A university robotics group studies how a vehicle can move through cluttered rooms and collapsed interiors where it has no space to turn round. It needs an omnidirectional crawler tracked robot: a small radio-controlled vehicle that drives ahead and astern like a tracked one, turns on the spot, and also travels sideways or diagonally without turning first. Sideways travel must have no end stop. It must cross the same kind of steps and gaps in both directions, since the operator cannot choose how it meets them.

It works on dry floors with dust, grit and loose debris. One person lifts it into place and carries it out again. The group's chargers and spare packs are for 14 V equipment, and its test plan fixes the installed drive power. The group maintains the vehicle itself with hand tools.

| Need | Target or limit |
|---|---|
| Number | 1 a year |
| Size over everything, cables included | 500 mm long, 350 mm wide, 270 mm high at most |
| Mass, ready to run | 11 kg at most |
| Speed on the level | 0.3 m/s lengthwise, 0.18 m/s sideways, at least |
| Slope to climb and hold, lengthwise and sideways | 20 degrees |
| Step to climb, lengthwise and sideways | 30 mm |
| Gap to cross | 110 mm lengthwise, 50 mm sideways |
| Supply, carried on board | 14 V |
| Rated power of all drive motors together | 206 W |
| Running time at that power | 20 min at least |

The designer's answer:

**Something that is a track one way and a wheel the other**

I size everything for the full 11 kg, which is 108 N. A 20 degree slope pulls back with 108 × sin 20° = 37 N. The harder case is the 30 mm step taken sideways, because the part that climbs carries about half the weight, 54 N.

Omni-wheels are the obvious answer. But a free roller cannot climb a step higher than its own radius, so 30 mm needs rollers over 60 mm across, and such wheels still lack the long footprint that a 110 mm gap asks for. Ordinary tracks have the footprint but only skid sideways. So I make each track unit a long cylinder. Its lugs circulate lengthwise, and the whole unit also rolls about its long axis like a wheel.

One such cylinder would need castors to steady it, and they bring the small-wheel problem back. I use two, 210 mm between axes, which also steer by running against each other. On a 20 degree side slope the vehicle stands as long as its centre of mass is below 105 / tan 20° = 288 mm, which is higher than the vehicle itself.

A radius of 52 mm leaves a cylinder's axis 22 mm above the edge of the step. The sprocket axles are 255 mm apart, so the flat run reaches 127.5 mm each way from the middle, more than the 110 mm gap. Each crawler is then 359 mm long and the pair 314 mm wide.

**A round track with a slit and two seams**

A closed round skin cannot turn round a sprocket. I split it into two half belts per crawler, each an ANSI 25 chain with a lug on every second pitch. That makes 56 lugs a chain and 224 in all. Each lug is a quarter circle. A 12 mm slit remains between the half belts, and a 6 mm seam where the upper and lower runs meet. The lugs are 11 mm wide and taper towards the seam, so that they close up like wedges round the sprockets.

A lug is a bent strip of 2 mm stainless steel in a nitrile tread. At one vehicle a year almost everything is cut from stock, but 224 equal treads justify a simple compression mould. Guides of ultra-high-molecular-weight polyethylene carry the chains, keep the lugs from tipping into the slit and back their tips on the flanks.

The two runs travel in opposite directions. After half a turn of roll the other run is on the floor, and the same motor direction would drive the vehicle backwards. A ring magnet on one roll shaft and a Hall sensor tell the controller when the seam passes the floor. It then reverses both track motors. It must not end a roll within 15 degrees of the seam.

**Driving the tracks from inside**

With the track motor on the body, its drive would have to pass through the roll axis, and every roll would also move the track. I put a motor in each crawler, on the roll axis, so that it stays balanced. The price is a slip ring, since sideways travel is endless. Twelve 2 A circuits, six to each lead, carry 12 A against a current limit of 10 A.

I divide the 206 W as 90 + 90 + 26. A gearmotor that draws 90 W gives 1.8 N m at 200 rpm. A 15:30 bevel pair turns that into 3.4 N m at 100 rpm after losses. With 32 teeth of 6.35 mm, the track runs at 100 × 32 × 6.35 / 60 000 = 0.34 m/s. The pull is 3.4 / 0.0324 = 105 N a crawler, against 37 N for both on the slope. The bevel gears sit in a closed, greased box, while grit can fall out of the open track.

**One belt to roll both**

Climbing the step sideways takes about 54 N × 47 mm = 2.5 N m, most of it on one crawler. Two roll motors of half the power would each give about 1.7 N m, too little for that crawler alone. One 26 W motor with a belt to both crawlers can send most of its 3.3 N m to whichever needs it. At 38 rpm the crawlers roll at 3.98 rad/s × 52 mm = 0.21 m/s.

The belt has 3 mm pitch and runs over three equal pulleys of 24 teeth, pitch radius 11.46 mm. The motor's 3.5 N m pulls 305 N, and its limit of 4.5 N m pulls 393 N. I set each span to 200 N, so with both crawlers sharing the load the slack side goes loose only at 2 × 200 × 11.46 = 4.6 N m. If the far crawler takes it all, I estimate 3.1 N m, less than the motor gives, and the belt may jump: I must find a higher tension that the shafts bear. These pulls ask for a wide belt, 15 mm. Six idlers lead it along the arch, each of three 624 bearings side by side.

Two spans pull the motor's pulley down with 400 N. I don't hang that on the gearhead. The pulley runs on a bearing on a hollow spigot of the motor bracket, and the gearhead's shaft passes through it. Each front roll shaft, 8 mm in 304 stainless, takes about the same pull 13.5 mm from its bearing: 5400 N mm / 50.3 mm³ = 107 MPa, alternating as it turns. That is why the front bearings sit deep in the arch, close behind the pulleys. At the motor's limit the pull nears 600 N, or 160 MPa before any notch, so the fatigue life has to be calculated.

**A frame that steps pass under**

Two milled 8 mm arches of 6061 hold the crawlers by their ends. They stand beyond the tracks' noses, so a step meets them first. Their feet end 37.5 mm above the floor, which clears a 30 mm step by 7.5 mm. The crawlers' pulleys come closest to a ramp; at the foot of one of 20 degrees they clear it by 52 − (88.5 sin 20° + 13 cos 20°) = 9.5 mm.

Two 20 × 20 rails join the arches and carry a 3 mm laser-cut deck. The slotted rails take nuts anywhere, which suits a research vehicle. The battery lies on foam on the deck, with the boards on a plate above it. At full power the motors draw 206 / 14 = 14.7 A, so a 6 Ah pack of four cells lasts 24 minutes. Its leads leave the plate through a slot, so the pack comes out with its plug on. The crawlers' cables rise behind the rear arch.

**Putting it together**

Each crawler is built as a unit: gear box, motor and rear block between two side plates, then the guides, then the half belts. These are closed on the rear sprocket with a connecting link and tensioned by one screw, reached through the slit. The crawlers go into the rear arch before the front arch closes the frame. The roll belt must go over the pulleys' flanges before any idler stands. The tension idler comes last, low in its slot, and is then raised. The belt cover comes off with two nuts. Hand tools do for upkeep, but a puller for the pressed bearings has yet to be chosen.

**Against the brief**

- Size: met as drawn. Rigid parts are 437.5 mm long, about 446 with the wire loops behind; width is 314 and height about 238 over the wires, within 500, 350 and 270. That leaves 54 mm of length for the track motors' brakes, to be checked once they are chosen.
- Mass: met on paper. I had budgeted 8.59 kg; the pieces add up to an estimated 9.6 kg, over my budget but under 11. The brakes, the longer crawlers and all else still to be added must fit in the 1.4 kg left. To be weighed, with the brakes in.
- Speed: met at the motors' rated speeds, 0.34 and 0.21 m/s against 0.3 and 0.18.
- Slope: climbing is met on torque, 1.9 N m needed sideways of 3.3; the friction it takes, tan 20° = 0.36, is to be tested on dust. Holding is missed, lengthwise and sideways: there are no brakes, and only the gearheads' friction holds it. If that gives way, the vehicle runs down onto whoever stands below, so before release all three motors need brakes that a spring closes when the power goes. Only 3 mm are free behind each track motor, so the crawlers must grow by a brake's length, and two of each slip ring's twelve circuits must feed the coil, which leaves the motor 10 A, just its limit. I still have to work out the brakes' torque and length, the longer tracks and frame with their cables, the coils' supply, and a new way down for the roll motor's leads, since its brake will sit over their window in the deck. None of this is in the model yet: it still has the shorter crawlers, without brakes or circuits to feed them.
- Step: clearance suffices. Sideways, the second crawler also carries the motor's reaction, 2.5 / (1 − 47 / 210) = 3.2 N m in all, while the first slips on top, so the torque passes the rated 3.3 N m. I still have to work out whether the peak of 4.3 suffices. Torque and grip are to be tested.
- Gap: sideways, a crawler sinks 6.4 mm and needs 54 N × 25 mm = 1.4 N m to climb out, so the torque suffices. On its own it would also need a friction of 25 / 45.6 = 0.55 at the edge, which is to be tested. Lengthwise it holds if the centre of mass is within 17 mm of the middle; to be tested.
- Supply and power: met, with 14 V motors on a 14.8 V pack and 206 W. Whether the group's chargers and spare packs suit it is to be asked.
- Running time: to be tested. It is 24 minutes if the pack gives its full 6 Ah, and just under 20 if only 80% can be used, both before the brakes' coils take their share. If it falls short of 20, a larger pack is needed.
- Number: no piece but the tread needs a mould.
- Dust: the bevel gears are enclosed, but the boards need a cover, and the roll belt's flat one leaves its edges and the crawlers' pulleys open, so it must be replaced by a closed one.
- Carrying: light enough for one person, but handles must be added.
- Turning on the spot: met on pull, 108 × 255 / (4 × 210) = 33 N a crawler of 105, even at a friction of 1.

Some weak spots stay open. The tension idler has only 1.5 mm of adjustment each way, so once teeth and shafts have settled the belt may hold rather less than 200 N; its slots must be longer. The belt's rating at low speed has to be confirmed before ordering. The left crawler's cable crosses the rear about 52 mm above the floor, well under the arch, and may brush tall debris, so it needs a guard.

design.py (build123d, millimetres) builds the pieces and their assembly, and ends with product, the parts list, where each made piece names the folder of its shop programs. Its other words: bodies: what moves as one, the first standing still; joins: how the copies of a body hold; joints: a tree, each at 0 in the pose drawn; stops: copies that meet at the end of a range; couples: gears, screws, belts and cables; rolls: how it runs on the floor; cables: drawn only; order: each copy with the way it comes from, and how far; show: about six seconds of the product at work; along: threaded on before the wire is fixed; yearly: how many are made in a year; spec: the ratings, loads, sizes and flows of such a product; drives: what moves each axis. Part 1 of 3:

FILE: design.py
"""Two tracked crawlers of round section that also roll about their long axes, under an arched frame."""

from functools import cache
from math import acos, atan2, cos, degrees, dist, pi, radians, sin, sqrt, tan

from build123d import *


# Vehicle: x across, y lengthwise with the roll motor at -y, z up
GAUGE = 210
CRAWLER_R = 52
SPROCKET_Y = 127.5
ROLL_ANGLES = (11, 8)  # right and left crawler, +x flank up
LEAD_IN, EDGE, CENTRE_D = 0.4, 0.3, 2  # chamfers, and a shaft's centre holes
SLIP_FIT, SEAT_FIT, DOWEL_FIT = 0.03, 0.01, 0.02  # play of a pilot, interference of an outer ring (N7), interference or play of a dowel
JOURNAL_FIT, JOURNAL_PLAY, END_FLOAT = 0.005, 0.01, 0.1  # a ground journal (k5), a turned one (g6), a shaft between its bearings
PITCH = {2.5: 0.45, 3: 0.5, 4: 0.7, 5: 0.8}  # ISO metric coarse threads
CLEAR = {3: 3.4, 4: 4.5, 5: 5.5}
THREAD_DEPTH = {3: 8, 4: 9}  # in the blocks
DOWEL_D, DOWEL_L, DOWEL_DEPTH = 3, 10, 6  # ISO 2338
KEY_W, KEY_L, KEYSEAT_DEPTH, KEYWAY_DEPTH = 2, 8, 1.2, 1  # DIN 6885 A
KEY_END, MOTOR_SHAFT_D = 4.5, 6  # from a shaft's end to the middle of its key
B688, B626, B624 = (8, 16, 5, 10.6), (6, 19, 6, 10.2), (4, 13, 5, 6.9)  # bore, outside, width, inner ring
SHAFT_D, SEAT_D, SEAT_DEPTH = B688[0], B688[1] - SEAT_FIT, B688[2]
LIP_D = 13  # a housing's shoulder touches the outer ring only
SPACER_D, SPACER_BORE, SPACER_EDGE = 10.4, 8.1, 0.2  # a spacer touches the inner ring only

# Chain: ANSI 25 with a K-1 attachment on each inner link, and one connecting link. It is 0.4% longer than new on the straights, where a new one is taut 1 mm sooner
CHAIN_PITCH, BUSH_D, PIN_D, PIN_L = 6.35, 3.3, 2.3, 7.6
INNER_W, PLATE_T, INNER_H, OUTER_H = 3.18, 0.75, 5.8, 5
TAB_RISE, TAB_W, TAB_REACH, TAB_HOLE, TAB_HOLE_D = 4.57, 5.6, 8.8, 6.35, 3.2
TAB_SINK_D, LUG_SCREW_HEAD = 3.9, 5.6  # the heads of ISO 10642 M2.5 centre each lug in the countersunk tabs
SPRING_CLIP = (11, 4.4, 0.4)  # of the connecting link
CHAIN_X = 17.5
TEETH = 32
PITCH_R = CHAIN_PITCH / 2 / sin(pi / TEETH)
RUN_Z = PITCH_R * cos(pi / TEETH)
RUN_LUGS, FAN_LUGS = 20, TEETH // 4
LUGS = 2 * (RUN_LUGS + FAN_LUGS)

# Lug: a quarter circle that tapers to a wedge, so that the lugs close up around the sprockets
SLIT, LUG_W, TIP_Z, WEDGE_GAP = 12, 11, 3, 0.3
WEDGE = tan(2 * pi / TEETH)
TREAD_R, TREAD_LIP = 47.5, 1.5
STRIP_W, STRIP_T, STRIP_BEND, STRIP_R = 6, 2, 2, 47.3  # as thick as an M2.5 nut is high
STRIP_FROM, STRIP_TO = 74, 17  # degrees up from the seam
FOOT_Z, FOOT_END, RISER_X = RUN_Z + TAB_RISE, 26.8, 6.2  # under load the bow bears on the foot's end
HEEL_X = RISER_X + STRIP_T + STRIP_BEND
CROWN_FLAT = ((STRIP_R - STRIP_BEND) * cos(radians(STRIP_FROM)) - HEEL_X) / sin(radians(STRIP_FROM))
CROWN_Z = (STRIP_R - STRIP_BEND) * sin(radians(STRIP_FROM)) + CROWN_FLAT * cos(radians(STRIP_FROM))
LUG_HOLES = (CHAIN_X - TAB_HOLE, CHAIN_X + TAB_HOLE)

# Sprocket with ISO 606 roller seats, dished to clear the bearing cap
SPROCKET_D, SPROCKET_T, TOOTH_TAPER = 68, 2.8, (1.6, 0.4)
ROLLER_SEAT_R, ROLLER_SEAT_ANGLE = 1.72, 65
DISH_D, DISH_DEPTH, HUB_D, HUB_L = 52, 1.4, 20, 8
WEB_HOLES, WEB_HOLE_D, WEB_HOLE_R = 6, 10, 18
SET_SCREW_ANGLE = 90 + 360 / TEETH  # from the key: its socket is reached between two lugs
SPROCKET_X = CHAIN_X - SPROCKET_T / 2
KEY_X = 22

# Bevel pair, module 1, with the large gear's hub on its toothed side
MODULE, GEAR_TEETH, PINION_TEETH, FACE_WIDTH, BACKLASH = 1, 30, 15, 5, 0.12
BEARING_X = 11.3
GEAR_FRONT, GEAR_BACK = 6.3, 10.7
GEAR_HUB_D, GEAR_PIN_D, GEAR_PIN_L, GEAR_PIN_R, HUB_PIN_D = 18, 2.5, 10, 6.6, 3
GEAR_SLOT_L = 2.7  # the shaft centres the gear, and the hub's two pins drive it on the flanks of radial slots
PINION_HUB_D, PINION_PIN_Y, PINION_BACK = 12, 21, 25
PINION_SHAFT_FROM, PINION_SHAFT_TO, PINION_COLLAR_D = 11, 67, 9

# Oldham coupling, which takes up the offset between gearhead and pinion shaft
COUPLING_Y, COUPLING_D, COUPLING_L, COUPLING_DISC = 58, 20, 22, (19, 8.5, 4)  # the disc's outside, bore and thickness
COUPLING_KEYS = (KEY_END, COUPLING_L - KEY_END)

# Gear box, y from the drive axis
FRAME_X, FRAME_Z = 19, 17
NOSE = 26
BOX_X, BOX_BORE, BOX_TAIL, BOX_END = 13.5, 34, 35.5, 55
BOX_OUTLINE = [(-NOSE, 14), (-15, 25), (15, 25), (23, FRAME_Z), (BOX_END, FRAME_Z)]
BLOCK_FILLET, PINION_PASS_D = 7, 17.2
CAP_D, CAP_CIRCLE, CAP_LIP = 49, 40.5, 0.8
RETAINER_T, RETAINER_W, RETAINER_BORE, RETAINER_X = 2, 26, 14, 14
BOX_SCREWS, BOX_DOWELS = [(40.5, 11), (50, -11)], [(40.5, -11), (50, 11)]

# Track gearmotor and its bulkhead
TRACK_MOTOR_Y, TRACK_HEAD_D, TRACK_HEAD_L, TRACK_MOTOR_D, TRACK_MOTOR_L = -36.5, 32, 36.5, 35, 71
TRACK_PILOT_D, TRACK_CIRCLE, TRACK_SHAFT_L, TERMINAL_X = 20, 26, 20, 13
BULKHEAD_T, BULKHEAD_SCREW_Z, BULKHEAD_THREAD = 8, 10, 7

# Rear block and tensioner, y from the idler axis
YOKE_X, YOKE_TAIL, YOKE_END = 10, -37.5, -53.5
YOKE_OUTLINE = [(NOSE, 20.3), (20, 25.5), (-17, 25.5), (-25.5, FRAME_Z), (YOKE_END, FRAME_Z)]
YOKE_RELIEF = (-27, 13, 22)  # y, length, height
YOKE_SCREWS, YOKE_DOWELS = [(-49.5, 11), (-41.5, -11)], [(-49.5, -11), (-41.5, 11)]
SLIDER_L, SLIDER_BOSS_D, SLIDER_PLAY, TENSION_TRAVEL, TAKE_UP, TENSION_Z = 22, 21, 0.1, 3, 1.5, 15.5
NOSE_WALL = NOSE - SLIDER_L / 2 - TENSION_TRAVEL
WINDOW_H, WINDOW_R, GUIDE_PIN_D, GUIDE_PIN_L, GUIDE_BORE, TENSION_THREAD = 43, 3.2, 5, 45, 5.05, 15  # the pin passes right through the slider, and is held at both ends
TENSION_HEAD_D, TENSION_HEAD_H = 7.5, 4.2  # the roll shaft's flange keeps the screw's head in its counterbore
WIRE_BORE, WIRE_EXIT_D, WIRE_EXIT_Y, WIRE_NOTCH = 5, 6, 19, 8
LINER_D, LINER_BORE, LINER_L, LINER_Y = 4.9, 3.9, 34, 21.5  # silicone sleeve round the motor leads

# Inner frame and guides
SIDE_T, SIDE_Z, SIDE_CORNER = 4, 27, 4
SIDE_WINDOWS, SIDE_WINDOW_H, SIDE_WINDOW_R = [(-71, -48), (-33, -9), (9, 71)], 30, 5
ROD_D, ROD_THREAD, ROD_Z, ROD_YS = 7, 7, 22, (-60, 0, 60)
GUIDE_L, GUIDE_T, GUIDE_BOTTOM, GUIDE_SHOULDER, GUIDE_RAMP = 180, 6, 17.5, 28.8, (8, 1.2)
GUIDE_TOP, GUIDE_FLOOR, GUIDE_SCREW_YS, SADDLE_W = RUN_Z - BUSH_D / 2 - 0.04, ROD_Z + ROD_D / 2, (-78, -28, 28, 78), 7.2
FIN_L, FIN_W, FIN_TOP, FIN_TAPER, FIN_FILLET, FIN_GROOVE = 244, 16, 44.5, (14, 4), 4.5, (210, 8, 41.5)  # the groove's length, width and top
COVE_R = STRIP_T + STRIP_BEND
COVE_X, COVE_Z = HEEL_X - 0.2, FOOT_Z + COVE_R - 0.1  # a lug's heel runs this clear of its cove
BACKING_Y, BACKING_H, BACKING_X, BACKING_R = SPROCKET_Y - 1, 40, 36, STRIP_R - 0.3  # its ends are spheres about a new chain's sprockets
CROSS_SHAFT_L = 2 * (BACKING_X - 0.3)  # the shafts' ends prop the lug guides
BACKING_POST_D, BACKING_POST_YS, BACKING_SEAT_X, COUNTERBORE_D = 12, (-82, 0, 82), 39.3, 6

# Arches, outlined from the centre of the top to the centre of the underside as (x, z, corner radius)
FRONT_Y, REAR_Y, ARCH_T = -189, 182, 8
ARCH_OUTLINE = [(43.5, 132, 12), (116.5, 59, 4), (116.5, 46, 4), (108, 37.5, 4), (96.5, 37.5, 4), (46, 88, 10)]
REBATE, REBATE_PLAY = 1, 0.3
FRONT_SEAT_DEPTH = 7  # the front bearings sit close behind their pulleys

# Roll shafts, z from the flange's seat
FLANGE_D, FLANGE_T, FLANGE_CIRCLE, PILOT_D, PILOT_L, PILOT_DEPTH = 26, 3, 19, 10, 2, 2.3
ROLL_SHAFT_D, TIP_D, TIP_Y, REAR_FLOAT = 10, 6, -227, 0.6
FLANGE_Y = SPROCKET_Y + NOSE

# Roll drive: 3GT belt of 220 teeth, 15 wide, on three pulleys of 24 teeth. The belt is stretched to its working tension of 200 N in each span
BELT_TEETH, BELT_PITCH, BELT_W, BELT_LAND, BELT_BACK, BELT_TOOTH_H, BELT_TOOTH_W = 220, 3, 15, 0.38, 0.85, 1.17, 1.7
PULLEY_TEETH, PULLEY_W, PULLEY_FLANGE_D, PULLEY_FLANGE_T = 24, 18, 26, 1
PULLEY_R = PULLEY_TEETH * BELT_PITCH / 2 / pi
BELT_Y, MOTOR_Z = -207, 149
PULLEY_BOSS_D, PULLEY_BOSS_L, PULLEY_RELIEF, PULLEY_SCREW_Z = 12, 2, 0.5, 13.5  # the set screw stands a quarter turn from the key
PULLEY_MOUTH_D, PULLEY_MOUTH_L = 16.5, 5  # the bearing in the motor's pulley lies this deep, near the belt's middle
IDLER_D, IDLER_ROW = B624[1], 3  # the belt runs on three ball bearings side by side
IDLER_NECK_D, IDLER_BORE, IDLER_FOOT_D, IDLER_FOOT_L = 6.5, 4.1, 10, 1.2
SLEEVE_D, SLEEVE_L, SLEEVE_COLLAR_D, SLEEVE_COLLAR_L, SLEEVE_HOLE_D = 7.5, 3.5, 9.5, 1.5, 7.6
TOP_IDLER, SHOULDER_IDLER, INNER_IDLER = (18.8, 128), (46, 116.5), (32.5, 100)
IDLER_TRAVEL, IDLER_RELEASE = 1.5, 4.5  # the tension idler's setting each way, and its way down while the belt is fitted
IDLERS = [(side * x, z) for side in (1, -1) for x, z in (TOP_IDLER, SHOULDER_IDLER, INNER_IDLER)]
TENSION_IDLER = IDLERS[2]
COLLAR_D, COLLAR_L = 15, 7
COVER_GAP, COVER_T, COVER_BOLT, COVER_SPACER = 20, 3, (14, 116), (4.2, 6)  # the spacer's bore and outside
COVER_OUTLINE = [(48.5, 133.5, 14), (105, 76, 2), (96, 67, 2), (62, 67, 4), (35.5, 93.5, 10)]
ARCH_FACE_Y = FRONT_Y - ARCH_T
COVER_Y = ARCH_FACE_Y - COVER_GAP
ROLL_MOTOR_D, ROLL_HEAD_L, ROLL_MOTOR_L, ROLL_PILOT_D, ROLL_CIRCLE, ROLL_SHAFT_L = 26, 49, 59, 13, 20, 34
BRACKET_T, BRACKET_W, BRACKET_CHAMFER, BRACKET_FILLET, FOOT_T, FOOT_W, FOOT_L = 5, 29, 7, 5.5, 3, 42, 27
SPIGOT_D, SPIGOT_BORE, SPIGOT_LAND_L, ROLL_PILOT_DEPTH = 13, 6.4, 2, 2.3  # it carries the bearing inside the motor's pulley
FOOT_HOLES = [(side * 17, y) for side in (1, -1) for y in (10, 21)]
REST_Y, REST_T, REST_W, REST_D, REST_BORE, REST_SCREW_X, REST_THREAD = -85, 8, 26, 29.5, 26.3, 9, 7.8
TIE_Y, TIE_W, TIE_T, TIE_HEAD, TIE_ANGLE = -78, 2.5, 1, (3.5, 4.5, 4.5), 40

# Roll sensor on the left leg: the magnet's poles lie in line with it when the slit is at the floor, so its signal has the sign of the tracks' travel
MAGNET, MAGNET_GAP = (10.05, 20, 3), 0.5  # bore, outside, thickness
SENSOR, SENSOR_ON_LEG, SENSOR_HOLE, SENSOR_THREAD = (25.5, 11, 3), (14.5, -1.6), 8.5, 5.8  # along the leg from the roll axis, and across it

# Rails: 20 x 20 section with 6 mm slots
RAIL, RAIL_X, RAIL_Z, RAIL_CORNER, RAIL_CORE_D = 20, 42, 116, 2, 4.2
SLOT_W, SLOT_LIP, SLOT_INSIDE, SLOT_DEPTH = 6, 2, 12, 6
RAIL_L = REAR_Y - FRONT_Y + 2 * REBATE
CORNER_LEG, CORNER_T, CORNER_H, CORNER_HOLE = 25, 4, 18, 16
CLEAT_LONG, CLEAT_SHORT, CLEAT_T, CLEAT_H, CLEAT_Z, CLEAT_HOLE, CLEAT_SCREW = 35, 10, 2, 14, 114, 27, (58, 111)

# Deck and what stands on it
DECK_W, DECK_T, DECK_GAP = 102, 3, 0.5
DECK_FROM, DECK_TO = FRONT_Y + DECK_GAP, REAR_Y - DECK_GAP
DECK_Z = RAIL_Z + RAIL / 2 + DECK_T
DECK_BOLT_YS, DECK_SCREW_Y, POST_YS = (-181, -70, -44, 174), -120, (-30, 160)
LOCK_WASHER = (5.1, 9.2, 1.2)  # DIN 127 for M5, pressed flat
LEAD_WINDOW = (0, -57, 26, 26)  # x, y, width, length
GROMMET_AT, GROMMET_HOLE_D, GROMMET_D, GROMMET_BORE, GROMMET_LIP = (-14, 169), 16, 19, 12, 1.5
LEAD_SLOT_W, GROMMET_SLIT = 8, 0.6  # the battery's leads slip out of the board plate sideways
POST_D, POST_BORE, POST_L = 7.5, 4.2, 36
SHELF_W, SHELF_FROM, SHELF_TO, SHELF_T = 100, -38, 182, 2
SHELF_Z = DECK_Z + POST_L + SHELF_T
BATTERY_W, BATTERY_L, BATTERY_H, BATTERY_Y, BATTERY_EDGE = 68, 168, 25, 67, 5
PAD_W, PAD_L, PAD_T, CRADLE_T = 76, 178, 8, 6
TOP_PAD = (58, 150, 4)
BOARD_W, BOARD_T, BOARD_RISE, BOARD_HOLE_D = 76, 1.6, 16, 3.2
DRIVER_Y, DRIVER_L, DRIVER_HOLES = 25, 94, [(x, y) for x in (-20, 20) for y in (-42, 42)]
CONTROLLER_Y, CONTROLLER_L, CONTROLLER_HOLES = 108, 64, [(x, y) for x in (-32, 32) for y in (-27, 27)]
BOARD_Z = SHELF_Z + BOARD_RISE
BOARD_TOP = BOARD_Z + BOARD_T
BOARD_POSTS = [(x, y + DRIVER_Y) for x, y in DRIVER_HOLES] + [(x, y + CONTROLLER_Y) for x, y in CONTROLLER_HOLES]
RECEIVER, RECEIVER_AT = (44, 22, 15), (-14, 49)
SWITCH_AT, SWITCH_BODY, SWITCH_THREAD, SWITCH_BUSH_L, SWITCH_HOLE_D, SWITCH_LUG_X = (16, 170), (28, 16, 19), 12, 11, 12.2, 9
MOTOR_PITCH, SUPPLY_PITCH = 3.96, 5.7  # JST VH and Molex Mega-Fit
POWER_SOCKETS = {"right": (32, 21, MOTOR_PITCH), "left": (32, 36, MOTOR_PITCH), "roll": (-32, -3, MOTOR_PITCH), "battery": (16.5, 24, SUPPLY_PITCH)}  # on the driver board
POWER_PIN_D, PEG_D, PEG_X, PEG_Y = {MOTOR_PITCH: 1.7, SUPPLY_PITCH: 1.8}, 3, 6.17, 3.175
POWER_W, POWER_FLOOR, POWER_PLUG_H = 9.4, 3.2, 12
SIGNAL_SOCKETS = {"driver": (0, 41), "controller": (0, 25)}
SIGNAL_PITCH, SIGNAL_COLUMNS, SIGNAL_SOCKET, SIGNAL_PLUG_H = 2.54, 8, (28, 9, 9), 14  # box header of 2 x 8 pins
RADIO_HEADER = (-14, -27)  # on the controller board
SENSOR_HEADER, SENSOR_SOCKET, SENSOR_PLUG_H = (-21.5, 26.5), (9.9, 5.8, 7), 10  # JST XH on the controller board
COUPLER, TRACK_COUPLER, CRAWLER_COUPLER = (11, 15, 23), (12, 12, 23), (5.2, 10.2, 12)  # each half of a two-part plug; none fits another's socket
COUPLER_YS, COUPLER_X, COUPLER_TILT, CRAWLER_COUPLER_AT = (98, 122), 44.5, 45, (84, 205, 55)
FUSE_D, FUSE_L, FUSE_AT, FUSE_WAY = 13, 44, (45, 159, 198), (-0.35, 1, -0.1)
LEAD_CLIP, SENSOR_CLIP, DECK_CLIP, ARCH_CLIP = (2, 6), (3, 8), (6, 12), (11.2, 19)  # self-adhesive cable clips: bore, base
CLIP_WALL, LEAD_CLIP_AT, DECK_CLIP_YS, ARCH_CLIP_AT = 1, (-17.3, 13), (20, 135), (-4, 110)
EXIT_CLIP_AT = (WIRE_EXIT_Y, 6.5)  # a second clip keeps each track lead flat on the rear block, clear of the idler sprocket
SENSOR_CLIP_ALONG, SENSOR_CLIP_Y = 52, -120  # on the leg and under the deck

# Capsule slip ring of the 12.5 mm series, in a cup that skids on the edges of gaps and steps
SLIP_RING_D, SLIP_RING_L, ROTOR_D, ROTOR_STUB, ROTOR_SCREW_Y = 12.5, 19.5, 8, 5, REAR_Y + 6
SLIP_RING_Y = REAR_Y + ARCH_T + 0.2
GUARD_D, GUARD_BORE, GUARD_L, GUARD_FOOT_D, GUARD_EDGE = 18, 13.5, 20.5, 22, 1
O_RING, O_RING_SEAT_D = (12, 1.5), 15  # bore, cord
EAR_T, EAR_ALONG, EAR_ACROSS, EAR_CORNER = 4, 16, 7, 4

X, Y, Z = Vector(1, 0, 0), Vector(0, 1, 0), Vector(0, 0, 1)
ON_BASE = (Align.CENTER, Align.CENTER, Align.MIN)
BELOW = (Align.CENTER, Align.CENTER, Align.MAX)
SIDES = (1, -1)


def at(origin, z=Z, x=None):
    """A place whose z axis points along z."""
    return Location(Plane(origin, x_dir=x, z_dir=z))


def polar(r, angle):
    return r * cos(radians(angle)), r * sin(radians(angle))


def circle_of(diameter, start=45):
    """Four points on a bolt circle."""
    return [polar(diameter / 2, start + 90 * k) for k in range(4)]


def stepped(steps, lead_in=LEAD_IN):
    """The outline (r, z) of cylinders (d, from, to) in a row, with a chamfer on each outer corner."""
    points, sizes = [], [0, *(d for d, _, _ in steps), 0]
    for (d, z0, z1), before, after in zip(steps, sizes, sizes[2:]):
        points += [(d / 2 - lead_in, z0), (d / 2, z0 + lead_in)] if d > before else [(d / 2, z0)]
        points += [(d / 2, z1 - lead_in), (d / 2 - lead_in, z1)] if d > after else [(d / 2, z1)]
    return points


def turned(outline, mode=Mode.ADD):
    """Revolves an outline (r, z) about z."""
    with BuildSketch(Plane.XZ) as section:
        Polygon((0, outline[0][1]), *outline, (0, outline[-1][1]), align=None)
    revolve(section.sketch, Axis.Z, mode=mode)


def hole(places, d, depth, lead_in=0):
    """A hole into the face at each place."""
    with Locations(*places):
        Cylinder(d / 2, depth, align=BELOW, mode=Mode.SUBTRACT)
        if lead_in:
            Cone(d / 2, d / 2 + lead_in, lead_in, align=BELOW, mode=Mode.SUBTRACT)


def tapped(places, d, depth, drilled=None):
    """A thread, and its core hole, which goes three pitches deeper unless it is drilled through."""
    hole(places, d, depth)
    hole(places, d - PITCH[d], drilled or depth + 3 * PITCH[d])


def reamed(places, d, depth):
    """A blind dowel hole with room for the reamer's chips."""
    hole(places, d - DOWEL_FIT, depth, EDGE)
    hole(places, d - 0.2, depth + 1.5)


def rounded(corners):
    """A sketch with straight sides between corners (x, y, radius)."""
    with BuildSketch() as shape:
        Polygon(*[c[:2] for c in corners], align=None)
        for x, y, radius in corners:
            if radius:
                fillet(shape.vertices().sort_by_distance((x, y, 0))[0], radius)
    return shape.sketch


def symmetric(half):
    return [*half, *((-x, z, r) for x, z, r in reversed(half))][::-1]


def block_outline(half):
    """A block's side view from its upper half, with a fillet where the neck begins."""
    corners = [(y, z, BLOCK_FILLET * (k == len(half) - 2)) for k, (y, z) in enumerate(half)]
    corners += [(y, -z, r) for y, z, r in reversed(corners)]
    return rounded(corners if half[0][0] > 0 else corners[::-1])


def break_edges():
    """Chamfers a plate's outline and windows on both faces."""
    outlines = [wire for face in faces().filter_by(Plane.XY) for wire in face.wires() if wire.edges().filter_by(GeomType.LINE)]
    chamfer([edge for wire in outlines for edge in wire.edges()], EDGE)


def centre_holes(*places):
    with Locations(*places):
        Cone(0, CENTRE_D / 2, CENTRE_D / 2, align=BELOW, mode=Mode.SUBTRACT)


def keyseat(place):
    with BuildSketch(Plane(place)) as seat:
        SlotOverall(KEY_L, KEY_W)
    extrude(seat.sketch, KEYSEAT_DEPTH, both=True, mode=Mode.SUBTRACT)


def keyway(length, d=SHAFT_D):
    Box(d / 2 + KEYWAY_DEPTH, KEY_W, length, align=(Align.MIN, Align.CENTER, Align.MIN), mode=Mode.SUBTRACT)


def sleeve(d, bore, length, lead_in=EDGE):
    """A turned tube, chamfered at both ends."""
    with BuildPart() as part:
        turned(stepped([(d, 0, length)], lead_in))
        hole([at((0, 0, length)), at((0, 0, 0), -Z)], bore, length, lead_in * (d - bore > 3))
    return part.part


# ---- Track ----


def lug_taper(width, inset):
    """What a lug keeps of its width, seen from the flank."""
    half, gap = width / 2, WEDGE_GAP + inset
    side = [(WEDGE * (tip := TIP_Z + inset / WEDGE) - gap, tip), (half, (half + gap) / WEDGE), (half, CRAWLER_R + 1)]
    with BuildSketch(Plane.YZ) as taper:
        Polygon(*side, *[(-y, z) for y, z in reversed(side)], align=None)
    extrude(taper.sketch, CRAWLER_R + 1, mode=Mode.INTERSECT)


@cache
def make_lug_supporter():
    heel, crown, turn = (HEEL_X, FOOT_Z + STRIP_T + STRIP_BEND), (HEEL_X, CROWN_Z), 180 - STRIP_FROM
    with BuildPart() as part:
        with BuildSketch(Plane.XZ):
            with BuildLine():
                ends = []
                for skin in (0, STRIP_T):
                    lower = CenterArc(heel, STRIP_BEND + skin, 270, -90)
                    upper = CenterArc(crown, STRIP_BEND + skin, 180, -turn)
                    bow = CenterArc((0, 0), STRIP_R + skin, STRIP_FROM, STRIP_TO - STRIP_FROM)
                    toe = (FOOT_END, FOOT_Z + STRIP_T - skin)
                    Line(toe, lower @ 0), Line(lower @ 1, upper @ 0), Line(upper @ 1, bow @ 0)
                    ends.append((toe, bow @ 1))
                for pair in zip(*ends):
                    Line(*pair)
            make_face()
        extrude(amount=LUG_W, both=True)
        lug_taper(STRIP_W, TREAD_LIP)
        hole([at((x, 0, FOOT_Z), -Z) for x in LUG_HOLES], 2.5, STRIP_T, LEAD_IN)  # the mouths clear the threads' run-out under the screws' heads
    return part.part


def tread_body():
    """The tread before the supporter is sunk into it."""
    with BuildPart() as part:
        with BuildSketch(Plane.XZ):
            Circle(CRAWLER_R)
            Circle(TREAD_R, mode=Mode.SUBTRACT)
            with Locations((SLIT / 2, 0)):
                Rectangle(CRAWLER_R, CRAWLER_R, align=Align.MIN, mode=Mode.INTERSECT)
        extrude(amount=LUG_W, both=True)
        lug_taper(LUG_W, 0)
    return part.part


def make_lug_tread():
    body, supporter = tread_body(), make_lug_supporter()
    with BuildPart() as part:
        add(body)
        add(supporter, mode=Mode.SUBTRACT)
    return part.part


def lug_stations():
    """Where each inner link lies: along the upper run, round the rear sprocket, back along the lower run and round the front one."""
    step = 2 * SPROCKET_Y / RUN_LUGS
    half = [Pos(0, k * step - SPROCKET_Y, 0) for k in range(RUN_LUGS)]
    half += [Pos(0, SPROCKET_Y, 0) * Rot(-180 * k / FAN_LUGS, 0, 0) for k in range(FAN_LUGS)]
    return half + [Rot(180, 0, 0) * place for place in half]


def make_chain():
    inner, outer = INNER_W / 2, INNER_W / 2 + PLATE_T + 0.05
    with BuildPart() as link:
        with BuildSketch(Plane.YZ.offset(inner)):
            SlotCenterToCenter(CHAIN_PITCH, INNER_H)
            Rectangle(TAB_W, TAB_RISE, align=(Align.CENTER, Align.MIN))
        extrude(amount=PLATE_T)
        with Locations((inner, 0, TAB_RISE)):
            Box(TAB_REACH - inner, TAB_W, PLATE_T, align=(Align.MIN, Align.CENTER, Align.MAX))
        hole([at((TAB_HOLE, 0, TAB_RISE - PLATE_T), -Z)], TAB_HOLE_D, PLATE_T, (TAB_SINK_D - TAB_HOLE_D) / 2)
        mirror(about=Plane.YZ)
        with Locations(*[at((0, side * CHAIN_PITCH / 2, 0), X) for side in SIDES]):
            Cylinder(PIN_D / 2, PIN_L)
            Cylinder(BUSH_D / 2, INNER_W + PLATE_T)
    with BuildPart() as plates:
        with BuildSketch(Plane.YZ.offset(outer)):
            SlotCenterToCenter(CHAIN_PITCH, OUTER_H)
        extrude(amount=PLATE_T)
        mirror(about=Plane.YZ)
    with BuildPart() as clip:
        with BuildSketch(Plane.YZ.offset(-outer - PLATE_T)):
            SlotOverall(*SPRING_CLIP[:2])
        extrude(amount=-SPRING_CLIP[2])
    links = [place * Pos(0, 0, RUN_Z) for place in lug_stations()]
    pins = [[(place * Pos(0, side * CHAIN_PITCH / 2, 0)).position for side in (-1, 1)] for place in links]
    between = [at((a + b) / 2, X.cross(b - a), X) for (_, a), (b, _) in zip(pins, pins[1:] + pins[:1])]
    with BuildPart() as part:
        add([place * link.part for place in links] + [place * plates.part for place in between] + [between[RUN_LUGS + 2] * clip.part])
    return part.part


def tooth_gap():
    """One gap of the sprocket: the roller's seat and two straight flanks."""
    flank = polar(CHAIN_PITCH / 2, 90 - ROLLER_SEAT_ANGLE)
    x, y = polar(ROLLER_SEAT_R, 180 - ROLLER_SEAT_ANGLE)
    return [(PITCH_R + x + flank[0], y + flank[1]), (PITCH_R + x, y), (PITCH_R - ROLLER_SEAT_R, 0), (PITCH_R + x, -y), (PITCH_R + x + flank[0], -y - flank[1])]


def sprocket_outline():
    r, (drop, side), top = SPROCKET_D / 2, TOOTH_TAPER, SPROCKET_T + HUB_L
    return [(r - drop, 0), (r, side), (r, SPROCKET_T - side), (r - drop, SPROCKET_T), (HUB_D / 2, SPROCKET_T), (HUB_D / 2, top - LEAD_IN), (HUB_D / 2 - LEAD_IN, top)]


SET_SCREW = at((*polar(HUB_D / 2, SET_SCREW_ANGLE), SPROCKET_T + HUB_L / 2), polar(1, SET_SCREW_ANGLE))


def make_sprocket():
    top, gap = SPROCKET_T + HUB_L, tooth_gap()
    with BuildPart() as part:
        turned(sprocket_outline())
        hole([at((0, 0, 0), -Z)], DISH_D, DISH_DEPTH, EDGE)
        hole([at((0, 0, DISH_DEPTH), -Z), at((0, 0, top))], SHAFT_D, top, EDGE)
        with BuildSketch(mode=Mode.PRIVATE) as one_gap:
            with BuildLine():
                ThreePointArc(*gap[1:4])
                Polyline(gap[3], gap[4], gap[0], gap[1])
            make_face()
        with BuildSketch():
            with PolarLocations(0, TEETH, 180 / TEETH):
                add(one_gap.sketch)
            with PolarLocations(WEB_HOLE_R, WEB_HOLES):
                Circle(WEB_HOLE_D / 2)
        extrude(amount=SPROCKET_T, mode=Mode.SUBTRACT)
        keyway(top)
        hole([SET_SCREW], 4, HUB_D / 2)
    return part.part


CROSS_SHAFT_STEPS = [(SHAFT_D + JOURNAL_FIT, -CROSS_SHAFT_L / 2, CROSS_SHAFT_L / 2)]


def make_cross_shaft():
    with BuildPart() as part:
        turned(stepped(CROSS_SHAFT_STEPS))
        for side in SIDES:
            keyseat(at((SHAFT_D / 2, 0, side * KEY_X), X, Z))
            centre_holes(at((0, 0, side * CROSS_SHAFT_L / 2), Z * side))
        hole([at((0, SHAFT_D, 0), Y)], HUB_PIN_D, 2 * SHAFT_D)
    return part.part


SPROCKET_SPACER_L = SPROCKET_X + DISH_DEPTH - BEARING_X - SEAT_DEPTH


def make_sprocket_spacer():
    with BuildPart() as part:
        Cylinder(SPACER_D / 2, SPROCKET_SPACER_L, align=ON_BASE)
        hole([at((0, 0, SPROCKET_SPACER_L))], SPACER_BORE, SPROCKET_SPACER_L)
    return part.part


# ---- Track drive ----


def bevel_teeth(teeth, mate, body):
    """A straight bevel gear with its apex at the origin; body closes the outline (r, z) behind the teeth."""
    r, cone = MODULE * teeth / 2, atan2(teeth, mate)
    height, inner = MODULE * mate / 2, 1 - FACE_WIDTH * sin(cone) / r
    back = lambda up, across=0: Vector(r + up * cos(cone), across, height - up * sin(cone))
    flat = lambda v, k=1: (v.X * k, v.Z * k)
    turned([flat(back(-1.9 * MODULE), inner), flat(back(MODULE), inner), flat(back(MODULE)), flat(back(-1.9 * MODULE)), *body])
    virtual = r / cos(cone)
    base = virtual * cos(radians(20))
    involute = lambda radius: tan(a := acos(min(base / radius, 1))) - a
    flank = []
    for up in (-1.25, -0.6, -0.2, 0.2, 0.6, 1.15):
        radius = virtual + up * MODULE
        half = (pi * MODULE + BACKLASH) / 4 / virtual + involute(radius) - involute(virtual)
        flank.append((radius * cos(half) - virtual, radius * sin(half)))
    ends = []
    for k in (1.05, inner - 0.08):
        left, right = ([back(up, side * across) * k for up, across in flank] for side in SIDES)
        ends.append(Wire([Edge.make_spline(left), Edge.make_line(left[-1], right[-1]), Edge.make_spline(right[::-1]), Edge.make_line(right[0], left[0])]))
    with PolarLocations(0, teeth):
        add(Solid.make_loft(ends, ruled=True), mode=Mode.SUBTRACT)


def make_bevel_gear():
    rim = MODULE * (GEAR_TEETH / 2 - 1)
    with BuildPart() as part:
        bevel_teeth(GEAR_TEETH, PINION_TEETH, [(rim, GEAR_BACK), (SPACER_D / 2, GEAR_BACK), (SPACER_D / 2, BEARING_X)])
        hole([at((0, 0, GEAR_FRONT), Z)], GEAR_HUB_D + 1, GEAR_FRONT)
        hole([at((0, 0, BEARING_X))], SHAFT_D, BEARING_X)
        with BuildSketch():
            with PolarLocations(GEAR_PIN_R, 2, 90):
                SlotOverall(GEAR_SLOT_L, GEAR_PIN_D + DOWEL_FIT)
        extrude(amount=GEAR_BACK, mode=Mode.SUBTRACT)
    return part.part


def make_bevel_pinion():
    r, boss = PINION_HUB_D / 2, B626[3] / 2 - 0.1
    with BuildPart() as part:
        bevel_teeth(PINION_TEETH, GEAR_TEETH, [(r, GEAR_TEETH * MODULE / 2 + 1.5), (r, PINION_BACK - 1), (boss, PINION_BACK - 0.6), (boss, PINION_BACK + END_FLOAT)])
        hole([at((0, 0, PINION_BACK + END_FLOAT))], B626[0], PINION_BACK)
        hole([at((0, r, PINION_PIN_Y), Y)], GEAR_PIN_D, PINION_HUB_D)
    return part.part


GEAR_HUB_STEPS = [(SPACER_D, END_FLOAT - BEARING_X, -GEAR_BACK), (GEAR_HUB_D, -GEAR_BACK, GEAR_FRONT)]
GEAR_PIN_DEPTH = GEAR_PIN_L - GEAR_BACK + GEAR_FRONT + 0.4


def make_gear_hub():
    with BuildPart() as part:
        turned(stepped(GEAR_HUB_STEPS, EDGE))
        hole([at((0, 0, GEAR_FRONT))], SHAFT_D, GEAR_FRONT + BEARING_X, EDGE)
        hole([at((GEAR_HUB_D / 2, 0, 0), X)], HUB_PIN_D - DOWEL_FIT, GEAR_HUB_D)
        reamed([at((0, side * GEAR_PIN_R, GEAR_FRONT)) for side in SIDES], GEAR_PIN_D, GEAR_PIN_DEPTH)
    return part.part


PINION_JOURNAL_D, COLLAR_FROM, COLLAR_TO = B626[0] + JOURNAL_FIT, PINION_BACK + B626[2] + END_FLOAT, BOX_END - B626[2]
PINION_SHAFT_STEPS = [(PINION_JOURNAL_D, PINION_SHAFT_FROM, COLLAR_FROM), (PINION_COLLAR_D, COLLAR_FROM, COLLAR_TO), (PINION_JOURNAL_D, COLLAR_TO, PINION_SHAFT_TO)]


def make_pinion_shaft():
    with BuildPart() as part:
        turned(stepped(PINION_SHAFT_STEPS))
        centre_holes(at((0, 0, PINION_SHAFT_FROM), -Z), at((0, 0, PINION_SHAFT_TO)))
        hole([at((0, B626[0], PINION_PIN_Y), Y)], GEAR_PIN_D - DOWEL_FIT, 2 * B626[0])
        keyseat(at((0, B626[0] / 2, PINION_SHAFT_TO - KEY_END), Y, Z))
    return part.part


def make_coupling():
    """Two keyed hubs and the disc that slides between them; its tongues are left out"""
    d, bore, thickness = COUPLING_DISC
    hub = (COUPLING_L - thickness) / 2
    with BuildPart() as part:
        turned(stepped([(COUPLING_D, 0, hub), (d, hub, hub + thickness), (COUPLING_D, hub + thickness, COUPLING_L)], EDGE))
        hole([at((0, 0, COUPLING_L)), at((0, 0, 0), -Z)], MOTOR_SHAFT_D, COUPLING_L, EDGE)
        hole([at((0, 0, hub + thickness))], bore, thickness)
        keyway(COUPLING_L, MOTOR_SHAFT_D)
        hole([at((COUPLING_D / 2, 0, z), X) for z in COUPLING_KEYS], 4, COUPLING_D / 2)
    return part.part


def flange_seat(side):
    """Pilot, dowel hole and four threads for a roll shaft."""
    face = lambda x, z: at((x, side * NOSE, z), Y * side)
    hole([face(0, 0)], PILOT_D, PILOT_DEPTH, LEAD_IN)
    tapped([face(x, z) for x, z in circle_of(FLANGE_CIRCLE)], 3, THREAD_DEPTH[3], NOSE_WALL)
    reamed([face(0, -FLANGE_CIRCLE / 2)], DOWEL_D, DOWEL_L - FLANGE_T)


def plate_seats(screws, dowels):
    """Threads and dowel holes for both side plates."""
    tapped([at((side * FRAME_X, y, z), X * side) for side in SIDES for y, z in screws], 4, THREAD_DEPTH[4])
    reamed([at((side * FRAME_X, y, z), X * side) for side in SIDES for y, z in dowels], DOWEL_D, DOWEL_DEPTH)


def make_gear_box():
    outline = block_outline(BOX_OUTLINE)
    with BuildPart() as part:
        extrude(Plane.YZ * outline, BOX_X, both=True)
        with Locations((0, BOX_TAIL, 0)):
            Box(2 * FRAME_X, BOX_END - BOX_TAIL, 2 * FRAME_Z, align=(Align.CENTER, Align.MIN, Align.CENTER))
        hole([at((side * BOX_X, 0, 0), X * side) for side in SIDES], BOX_BORE, BOX_X, LEAD_IN)
        tapped([at((side * BOX_X, y, z), X * side) for side in SIDES for y, z in circle_of(CAP_CIRCLE)], 3, THREAD_DEPTH[3])
        hole([at((0, BOX_END, 0), Y)], B626[1], BOX_END - PINION_BACK, LEAD_IN)
        hole([at((0, BOX_END, 0), Y)], PINION_PASS_D, BOX_END)
        tapped([at((side * RETAINER_X, BOX_END, 0), Y) for side in SIDES], 3, THREAD_DEPTH[3])
        flange_seat(-1)
        plate_seats(BOX_SCREWS, BOX_DOWELS)
    return part.part


CAP_L = SEAT_DEPTH + CAP_LIP
CAP_STEPS = [(BOX_BORE - SLIP_FIT, 0, BOX_X - BEARING_X), (CAP_D, BOX_X - BEARING_X, CAP_L)]
SUNK_D = 6.72  # ISO 10642 M3


def make_bearing_cap():
    with BuildPart() as part:
        turned(stepped(CAP_STEPS))
        hole([at((0, 0, 0), -Z)], SEAT_D, SEAT_DEPTH, LEAD_IN)
        hole([at((0, 0, 0), -Z)], LIP_D, CAP_L)
        hole([at((x, y, CAP_L)) for x, y in circle_of(CAP_CIRCLE)], CLEAR[3], CAP_L, (SUNK_D - CLEAR[3]) / 2)
    return part.part


def make_bearing_retainer():
    with BuildPart() as part:
        with BuildSketch():
            RectangleRounded(2 * FRAME_X - 1, RETAINER_W, 6)
            Circle(RETAINER_BORE / 2, mode=Mode.SUBTRACT)
            with GridLocations(2 * RETAINER_X, 0, 2, 1):
                Circle(CLEAR[3] / 2, mode=Mode.SUBTRACT)
        extrude(amount=RETAINER_T)
    return part.part


def make_motor_bulkhead():
    with BuildPart() as part:
        Box(2 * FRAME_X, 2 * FRAME_Z, BULKHEAD_T, align=BELOW)
        hole([at((0, 0, 0))], TRACK_PILOT_D, BULKHEAD_T, EDGE)
        hole([at((x, y, 0)) for x, y in circle_of(TRACK_CIRCLE, 0)], CLEAR[3], BULKHEAD_T)
        tapped([at((side * FRAME_X, up * BULKHEAD_SCREW_Z, -BULKHEAD_T / 2), X * side) for side in SIDES for up in SIDES], 3, BULKHEAD_THREAD)
    return part.part


def gearhead(d, length, pilot, holes):
    """A planetary head with its mounting face on z = 0, its pilot below, and four M3."""
    turned(stepped([(pilot - SLIP_FIT, -2, 0), (d, 0, length)]))
    hole([at((0, 0, -2), -Z)], MOTOR_SHAFT_D + 0.1, 14)
    hole([at((x, y, 0), -Z) for x, y in holes], 3, 6)


def terminals(z, x):
    with Locations((x, 0, z), (-x, 0, z)):
        Box(0.5, 2.8, 4, align=ON_BASE)


def output_shaft(length):
    with BuildPart() as part:
        turned(stepped([(MOTOR_SHAFT_D, -length, 12)]))
        keyseat(at((0, MOTOR_SHAFT_D / 2, KEY_END - length), Y, Z))
    return part.part


def make_track_motor():
    with BuildPart() as part:
        gearhead(TRACK_HEAD_D, TRACK_HEAD_L + 1, TRACK_PILOT_D, circle_of(TRACK_CIRCLE, 0))
        turned(stepped([(TRACK_MOTOR_D, TRACK_HEAD_L, TRACK_HEAD_L + TRACK_MOTOR_L)], 0.8))
        terminals(TRACK_HEAD_L + TRACK_MOTOR_L, TERMINAL_X)
    return part.part


def make_track_motor_shaft():
    return output_shaft(TRACK_SHAFT_L)


# ---- Inner frame ----


def make_rear_block():
    outline = block_outline(YOKE_OUTLINE)
    with BuildPart() as part:
        extrude(Plane.YZ * outline, YOKE_X, both=True)
        with Locations(*[(0, YOKE_END, up * (FRAME_Z + WIRE_NOTCH / 2) / 2) for up in SIDES]):
            Box(2 * FRAME_X, YOKE_TAIL - YOKE_END, FRAME_Z - WIRE_NOTCH / 2, align=(Align.CENTER, Align.MIN, Align.CENTER))
        with BuildSketch(Plane.YZ):
            RectangleRounded(SLIDER_L + 2 * TENSION_TRAVEL, WINDOW_H, WINDOW_R)
            with Locations((WIRE_EXIT_Y, 0)):
                Circle(WIRE_EXIT_D / 2)
            with Locations((YOKE_RELIEF[0], 0)):
                RectangleRounded(*YOKE_RELIEF[1:], WINDOW_R)
        extrude(amount=YOKE_X, both=True, mode=Mode.SUBTRACT)
        hole([at((0, NOSE, 0), Y)], WIRE_BORE, NOSE_WALL)
        hole([at((0, NOSE, TENSION_Z), Y)], CLEAR[4], NOSE_WALL)
        hole([at((0, NOSE, TENSION_Z), Y)], TENSION_HEAD_D, TENSION_HEAD_H)
        reamed([at((0, NOSE, -TENSION_Z), Y)], GUIDE_PIN_D, GUIDE_PIN_L)
        flange_seat(1)
        plate_seats(YOKE_SCREWS, YOKE_DOWELS)
    return part.part


def make_tension_slider():
    reach = BEARING_X + SEAT_DEPTH
    with BuildPart() as part:
        with BuildSketch(Plane.YZ):
            RectangleRounded(SLIDER_L, WINDOW_H - SLIDER_PLAY, WINDOW_R + 0.3)
        extrude(amount=YOKE_X, both=True)
        Cylinder(SLIDER_BOSS_D / 2, 2 * reach, rotation=(0, 90, 0))
        hole([at((side * reach, 0, 0), X * side) for side in SIDES], SEAT_D, SEAT_DEPTH, LEAD_IN)
        hole([at((reach, 0, 0), X)], LIP_D, 2 * reach)
        tapped([at((0, SLIDER_L / 2, TENSION_Z), Y)], 4, TENSION_THREAD, SLIDER_L)
        hole([at((0, SLIDER_L / 2, -TENSION_Z), Y)], GUIDE_BORE, SLIDER_L, EDGE)
    return part.part


SIDE_FROM, SIDE_TO = BOX_TAIL - SPROCKET_Y, SPROCKET_Y + YOKE_TAIL
BLOCK_SCREWS = [(y - SPROCKET_Y, z) for y, z in BOX_SCREWS] + [(y + SPROCKET_Y, z) for y, z in YOKE_SCREWS]
BLOCK_DOWELS = [(y - SPROCKET_Y, z) for y, z in BOX_DOWELS] + [(y + SPROCKET_Y, z) for y, z in YOKE_DOWELS]
BULKHEAD_SCREWS = [(TRACK_MOTOR_Y - BULKHEAD_T / 2, up * BULKHEAD_SCREW_Z) for up in SIDES]
RODS = [(y, up * ROD_Z) for up in SIDES for y in ROD_YS]
GUIDE_SCREWS = [(y, up * ROD_Z) for up in SIDES for y in GUIDE_SCREW_YS]

def make_side_plate():
    face = lambda points: [at((y, z, SIDE_T)) for y, z in points]
    with BuildPart() as part:
        with BuildSketch():
            with Locations(((SIDE_FROM + SIDE_TO) / 2, 0)):
                RectangleRounded(SIDE_TO - SIDE_FROM, 2 * SIDE_Z, SIDE_CORNER)
            for start, end in SIDE_WINDOWS:
                with Locations(((start + end) / 2, 0)):
                    RectangleRounded(end - start, SIDE_WINDOW_H, SIDE_WINDOW_R, mode=Mode.SUBTRACT)
        extrude(amount=SIDE_T)
        hole(face(BULKHEAD_SCREWS + RODS + GUIDE_SCREWS), CLEAR[3], SIDE_T)
        hole(face(BLOCK_SCREWS), CLEAR[4], SIDE_T)
        hole(face(BLOCK_DOWELS), DOWEL_D + DOWEL_FIT, SIDE_T, EDGE)
        hole(face([(y, 0) for y in BACKING_POST_YS]), 3, SIDE_T)
    return part.part


ROD_OUTLINE = stepped([(ROD_D, -FRAME_X, FRAME_X)], EDGE)


def make_cross_rod():
    with BuildPart() as part:
        turned(ROD_OUTLINE)
        tapped([at((0, 0, side * FRAME_X), Z * side) for side in SIDES], 3, ROD_THREAD)
    return part.part


def fin_plan():
    """The fin from above: its tapered ends lead the lugs in."""
    (run, drop), x, y = FIN_TAPER, FIN_W / 2, FIN_L / 2
    return rounded(symmetric([(x - drop, y, 0), (x, y - run, 0), (x, run - y, 0), (x - drop, -y, 0)]))


def make_chain_guide():
    """A rail lies between the plates of each chain, and the fin between both rows of lugs:
    their heels ride in its coves and their risers on its sides, so that they cannot tip toward the slit. Its cheeks straddle the cross rods."""
    end, (run, drop), (groove_l, groove_w, groove_top) = GUIDE_L / 2, GUIDE_RAMP, FIN_GROOVE
    rail = [(end, GUIDE_SHOULDER), (end, GUIDE_TOP - drop), (end - run, GUIDE_TOP)]
    fin = fin_plan()
    with BuildPart() as part:
        with BuildSketch(Plane.XY.offset(GUIDE_FLOOR)) as slab:
            Rectangle(2 * FRAME_X, GUIDE_L)
            add(fin)
            fillet(slab.vertices().filter_by(lambda v: abs(v.X) < FIN_W and abs(abs(v.Y) - end) < EDGE), FIN_FILLET)
        extrude(amount=GUIDE_SHOULDER - GUIDE_FLOOR)
        extrude(Pos(0, 0, GUIDE_SHOULDER) * fin, FIN_TOP - GUIDE_SHOULDER, dir=Z)
        with BuildSketch(Plane.XZ):
            with Locations(*[(side * COVE_X, COVE_Z + COVE_R) for side in SIDES]):
                SlotCenterToCenter(2 * COVE_R, 2 * COVE_R, rotation=90)
        extrude(amount=FIN_L / 2, both=True, mode=Mode.SUBTRACT)
        with BuildSketch(Plane.YZ.offset(FRAME_X - SPROCKET_T), Plane.YZ.offset(-FRAME_X)):
            Polygon(*rail, *[(-y, z) for y, z in reversed(rail)], align=None)
        extrude(amount=SPROCKET_T)
        with BuildSketch(Plane.XY.offset(GUIDE_BOTTOM)):
            with GridLocations(2 * FRAME_X - GUIDE_T, 0, 2, 1):
                Rectangle(GUIDE_T, GUIDE_L)
            with Locations(*[(0, y) for y in ROD_YS]):
                Rectangle(2 * FRAME_X, SADDLE_W, mode=Mode.SUBTRACT)
        extrude(amount=GUIDE_FLOOR - GUIDE_BOTTOM)
        with BuildSketch(Plane.XY.offset(GUIDE_FLOOR)):
            SlotOverall(groove_l, groove_w, rotation=90)
        extrude(amount=groove_top - GUIDE_FLOOR, mode=Mode.SUBTRACT)
        hole([at((side * FRAME_X, y, ROD_Z), X * side) for side in SIDES for y in GUIDE_SCREW_YS], 3, GUIDE_T)
    return part.part


def make_lug_guide():
    with BuildPart() as part:
        with BuildSketch(Plane.XY.offset(-BACKING_X)):
            SlotCenterToCenter(2 * BACKING_Y, 2 * BACKING_R)
            split(bisect_by=Plane.XZ)
        revolve(axis=Axis((0, 0, -BACKING_X), X))
        with BuildSketch():
            SlotCenterToCenter(2 * BACKING_Y, BACKING_H)
        extrude(amount=BACKING_R, mode=Mode.INTERSECT)
        crown = [at((y, 0, BACKING_R - BACKING_X)) for y in BACKING_POST_YS]
        hole(crown, COUNTERBORE_D, BACKING_R - BACKING_SEAT_X)
        hole(crown, CLEAR[3], BACKING_R - BACKING_X)
    return part.part


GUIDE_POST_L = BACKING_X - FRAME_X - SIDE_T


def make_guide_post():
    return sleeve(BACKING_POST_D, CLEAR[3], GUIDE_POST_L)


PULLEY_BACK_Y, PULLEY_FRONT_Y = BELT_Y + PULLEY_W / 2, BELT_Y - PULLEY_W / 2
FLANGE_STEPS = [(PILOT_D - SLIP_FIT, -PILOT_L, 0), (FLANGE_D, 0, FLANGE_T)]
FRONT_BEARING_Y = FRONT_Y - FRONT_SEAT_DEPTH + SEAT_DEPTH
FRONT_SHOULDER, FRONT_NECK, REAR_SHOULDER = -FRONT_BEARING_Y - FLANGE_Y, -PULLEY_FRONT_Y - FLANGE_Y - 0.3, REAR_Y - REAR_FLOAT - FLANGE_Y
FRONT_SHAFT_STEPS = FLANGE_STEPS + [(ROLL_SHAFT_D, FLANGE_T, FRONT_SHOULDER), (SHAFT_D - JOURNAL_PLAY, FRONT_SHOULDER, FRONT_NECK), (TIP_D - JOURNAL_PLAY, FRONT_NECK, -TIP_Y - FLANGE_Y)]
REAR_SHAFT_STEPS = FLANGE_STEPS + [(ROLL_SHAFT_D, FLANGE_T, REAR_SHOULDER), (SHAFT_D + JOURNAL_FIT, REAR_SHOULDER, REAR_Y + ARCH_T - FLANGE_Y)]


def flanged_shaft(steps):
    turned(stepped(steps, EDGE))
    hole([at((x, y, FLANGE_T)) for x, y in circle_of(FLANGE_CIRCLE)], CLEAR[3], FLANGE_T)
    hole([at((-FLANGE_CIRCLE / 2, 0, 0), -Z)], DOWEL_D + DOWEL_FIT, FLANGE_T, EDGE)


def make_front_roll_shaft():
    with BuildPart() as part:
        flanged_shaft(FRONT_SHAFT_STEPS)
        centre_holes(at((0, 0, -TIP_Y - FLANGE_Y)))
        keyseat(at((SHAFT_D / 2, 0, -BELT_Y - FLANGE_Y), X, Z))
    return part.part


def make_rear_roll_shaft():
    with BuildPart() as part:
        flanged_shaft(REAR_SHAFT_STEPS)
        end = REAR_SHAFT_STEPS[-1][2]
        hole([at((0, 0, end)), at((0, 0, -PILOT_L), -Z)], WIRE_BORE, end, EDGE)
        hole([at((SHAFT_D / 2 + EDGE, 0, ROTOR_SCREW_Y - FLANGE_Y), X)], 2.5, SHAFT_D / 2)
    return part.part


# ---- Body frame ----

ROLL_AXES = [(side * GAUGE / 2, CRAWLER_R) for side in SIDES]
FLOATING_SEAT_D = B688[1] + SEAT_FIT  # the rear bearings are pressed on their shafts, and slide in the arch


def on_leg(along, across=0):
    """A point (x, z) of the right leg, measured up it from the roll axis, and outward."""
    return GAUGE / 2 - (along - across) / sqrt(2), CRAWLER_R + (along + across) / sqrt(2)


def both_sides(point):
    return [(side * point[0], point[1]) for side in SIDES]


EAR_HOLES = [(side * x, z) for side in SIDES for x, z in (on_leg(EAR_ALONG, ear * EAR_ACROSS) for ear in SIDES)]
SENSOR_HOLES = [on_leg(SENSOR_ON_LEG[0], SENSOR_ON_LEG[1] + side * SENSOR_HOLE) for side in SIDES]  # as seen from behind the front arch


def on_arch(points):
    return [at((x, z, 0)) for x, z in points]


def rebates():
    with BuildSketch() as outline:
        with Locations(*both_sides((RAIL_X + RAIL - REBATE_PLAY / 2, RAIL_Z))):
            RectangleRounded(3 * RAIL, RAIL + REBATE_PLAY, RAIL_CORNER)
    return outline.sketch


def arch_plate(seat, depth=SEAT_DEPTH):
    """An arch with its inner face on z = 0: two bearing seats, and a rebate for each rail."""
    extrude(rounded(symmetric(ARCH_OUTLINE)), -ARCH_T)
    break_edges()
    hole(on_arch(ROLL_AXES), seat, depth, LEAD_IN)
    hole(on_arch(ROLL_AXES), LIP_D, ARCH_T)
    extrude(rebates(), -REBATE, mode=Mode.SUBTRACT)


def idler_slot(width, depth, down):
    with BuildSketch() as slot:
        with Locations((-TENSION_IDLER[0], TENSION_IDLER[1] + (IDLER_TRAVEL - down) / 2)):
            SlotCenterToCenter(IDLER_TRAVEL + down, width, rotation=90)
    extrude(slot.sketch, -depth, mode=Mode.SUBTRACT)


FIXED_IDLERS = [(-x, z) for x, z in IDLERS if (x, z) != TENSION_IDLER]  # as seen from behind the front arch


def make_front_arch():
    with BuildPart() as part:
        arch_plate(SEAT_D, FRONT_SEAT_DEPTH)
        hole(on_arch(FIXED_IDLERS + both_sides(COVER_BOLT)), 4, ARCH_T)
        idler_slot(CLEAR[4], ARCH_T, IDLER_RELEASE)
        tapped(on_arch(SENSOR_HOLES), 3, SENSOR_THREAD, SENSOR_THREAD + 0.8)
    return part.part


def make_rear_arch():
    with BuildPart() as part:
        arch_plate(FLOATING_SEAT_D)
        hole(on_arch(both_sides((RAIL_X, RAIL_Z))), CLEAR[5], ARCH_T)
        hole(on_arch(EAR_HOLES + both_sides(CLEAT_SCREW)), 3, ARCH_T)
    return part.part


def make_belt_cover():
    with BuildPart() as part:
        extrude(rounded(symmetric(COVER_OUTLINE)), -COVER_T)
        hole(on_arch(both_sides(COVER_BOLT)), CLEAR[4], COVER_T)
        hole(on_arch(FIXED_IDLERS), SLEEVE_HOLE_D, COVER_T)
        idler_slot(SLEEVE_HOLE_D, COVER_T, IDLER_TRAVEL)
    return part.part


def rail_section():
    face, lip = RAIL / 2, RAIL / 2 - SLOT_LIP
    half = [(face - SLOT_DEPTH, SLOT_W / 2 - 0.2), (lip - 0.8, SLOT_INSIDE / 2), (lip, SLOT_INSIDE / 2), (lip, SLOT_W / 2), (face + 1, SLOT_W / 2)]
    with BuildSketch() as section:
        RectangleRounded(RAIL, RAIL, RAIL_CORNER)
        with PolarLocations(0, 4):
            Polygon(*[(x, -y) for x, y in half], *reversed(half), align=None, mode=Mode.SUBTRACT)
        Circle(RAIL_CORE_D / 2, mode=Mode.SUBTRACT)
    return section.sketch


RAIL_THREAD = 12


def make_rail():
    with BuildPart() as part:
        extrude(rail_section(), RAIL_L)
        hole([at((0, 0, RAIL_L))], 5, RAIL_THREAD)
    return part.part


def angle(leg_x, leg_y, wall, height):
    Box(leg_x, wall, height, align=(Align.MIN, Align.MIN, Align.CENTER))
    Box(wall, leg_y, height, align=(Align.MIN, Align.MIN, Align.CENTER))


CORNER_BOLT = RAIL_X - RAIL / 2 - COVER_BOLT[0]


def make_corner_bracket():
    """Angle between a rail's inner side and the front arch"""
    with BuildPart() as part:
        angle(CORNER_LEG, CORNER_LEG, CORNER_T, CORNER_H)
        hole([at((CORNER_BOLT, CORNER_T, 0), Y)], CLEAR[4], CORNER_T)
        hole([at((CORNER_T, CORNER_HOLE, 0), X)], CLEAR[5], CORNER_T)
    return part.part


CLEAT_HOLES = [(CLEAT_T, CLEAT_HOLE, RAIL_Z - CLEAT_Z), (CLEAT_SCREW[0] - RAIL_X - RAIL / 2, CLEAT_T, CLEAT_SCREW[1] - CLEAT_Z)]


def make_left_cleat():
    """Angle between a rail's outer side and the rear arch."""
    with BuildPart() as part:
        angle(CLEAT_SHORT, CLEAT_LONG, CLEAT_T, CLEAT_H)
        hole([at(CLEAT_HOLES[0], X)], CLEAR[4], CLEAT_T)
        hole([at(CLEAT_HOLES[1], Y)], CLEAR[3], CLEAT_T)
    return part.part


def make_right_cleat():
    left = make_left_cleat()
    with BuildPart() as part:
        mirror(left, about=Plane.XY)
    return part.part


DECK_BOLTS = [(side * RAIL_X, y) for side in SIDES for y in DECK_BOLT_YS]
DECK_SCREWS = both_sides((RAIL_X, DECK_SCREW_Y))
POSTS = [(side * RAIL_X, y) for side in SIDES for y in POST_YS]
FOOT_SCREWS = [(x, DECK_FROM + y) for x, y in FOOT_HOLES]
REST_SCREWS = both_sides((REST_SCREW_X, REST_Y))


def sheet(width, y0, y1, corner, thickness, holes, windows):
    """A flat plate under z = 0 with round holes {d: points} and windows."""
    with BuildSketch() as flat:
        with Locations((0, (y0 + y1) / 2)):
            RectangleRounded(width, y1 - y0, corner)
        for d, points in holes.items():
            with Locations(*points):
                Circle(d / 2, mode=Mode.SUBTRACT)
        for x, y, w, length in windows:
            with Locations((x, y)):
                RectangleRounded(w, length, 3, mode=Mode.SUBTRACT)
    extrude(flat.sketch, -thickness)


def make_deck():
    with BuildPart() as part:
        sheet(DECK_W, DECK_FROM, DECK_TO, 1, DECK_T, {CLEAR[5]: DECK_BOLTS, CLEAR[4]: POSTS, CLEAR[3]: DECK_SCREWS + FOOT_SCREWS + REST_SCREWS, GROMMET_HOLE_D: [GROMMET_AT]}, [LEAD_WINDOW])
        break_edges()
    return part.part
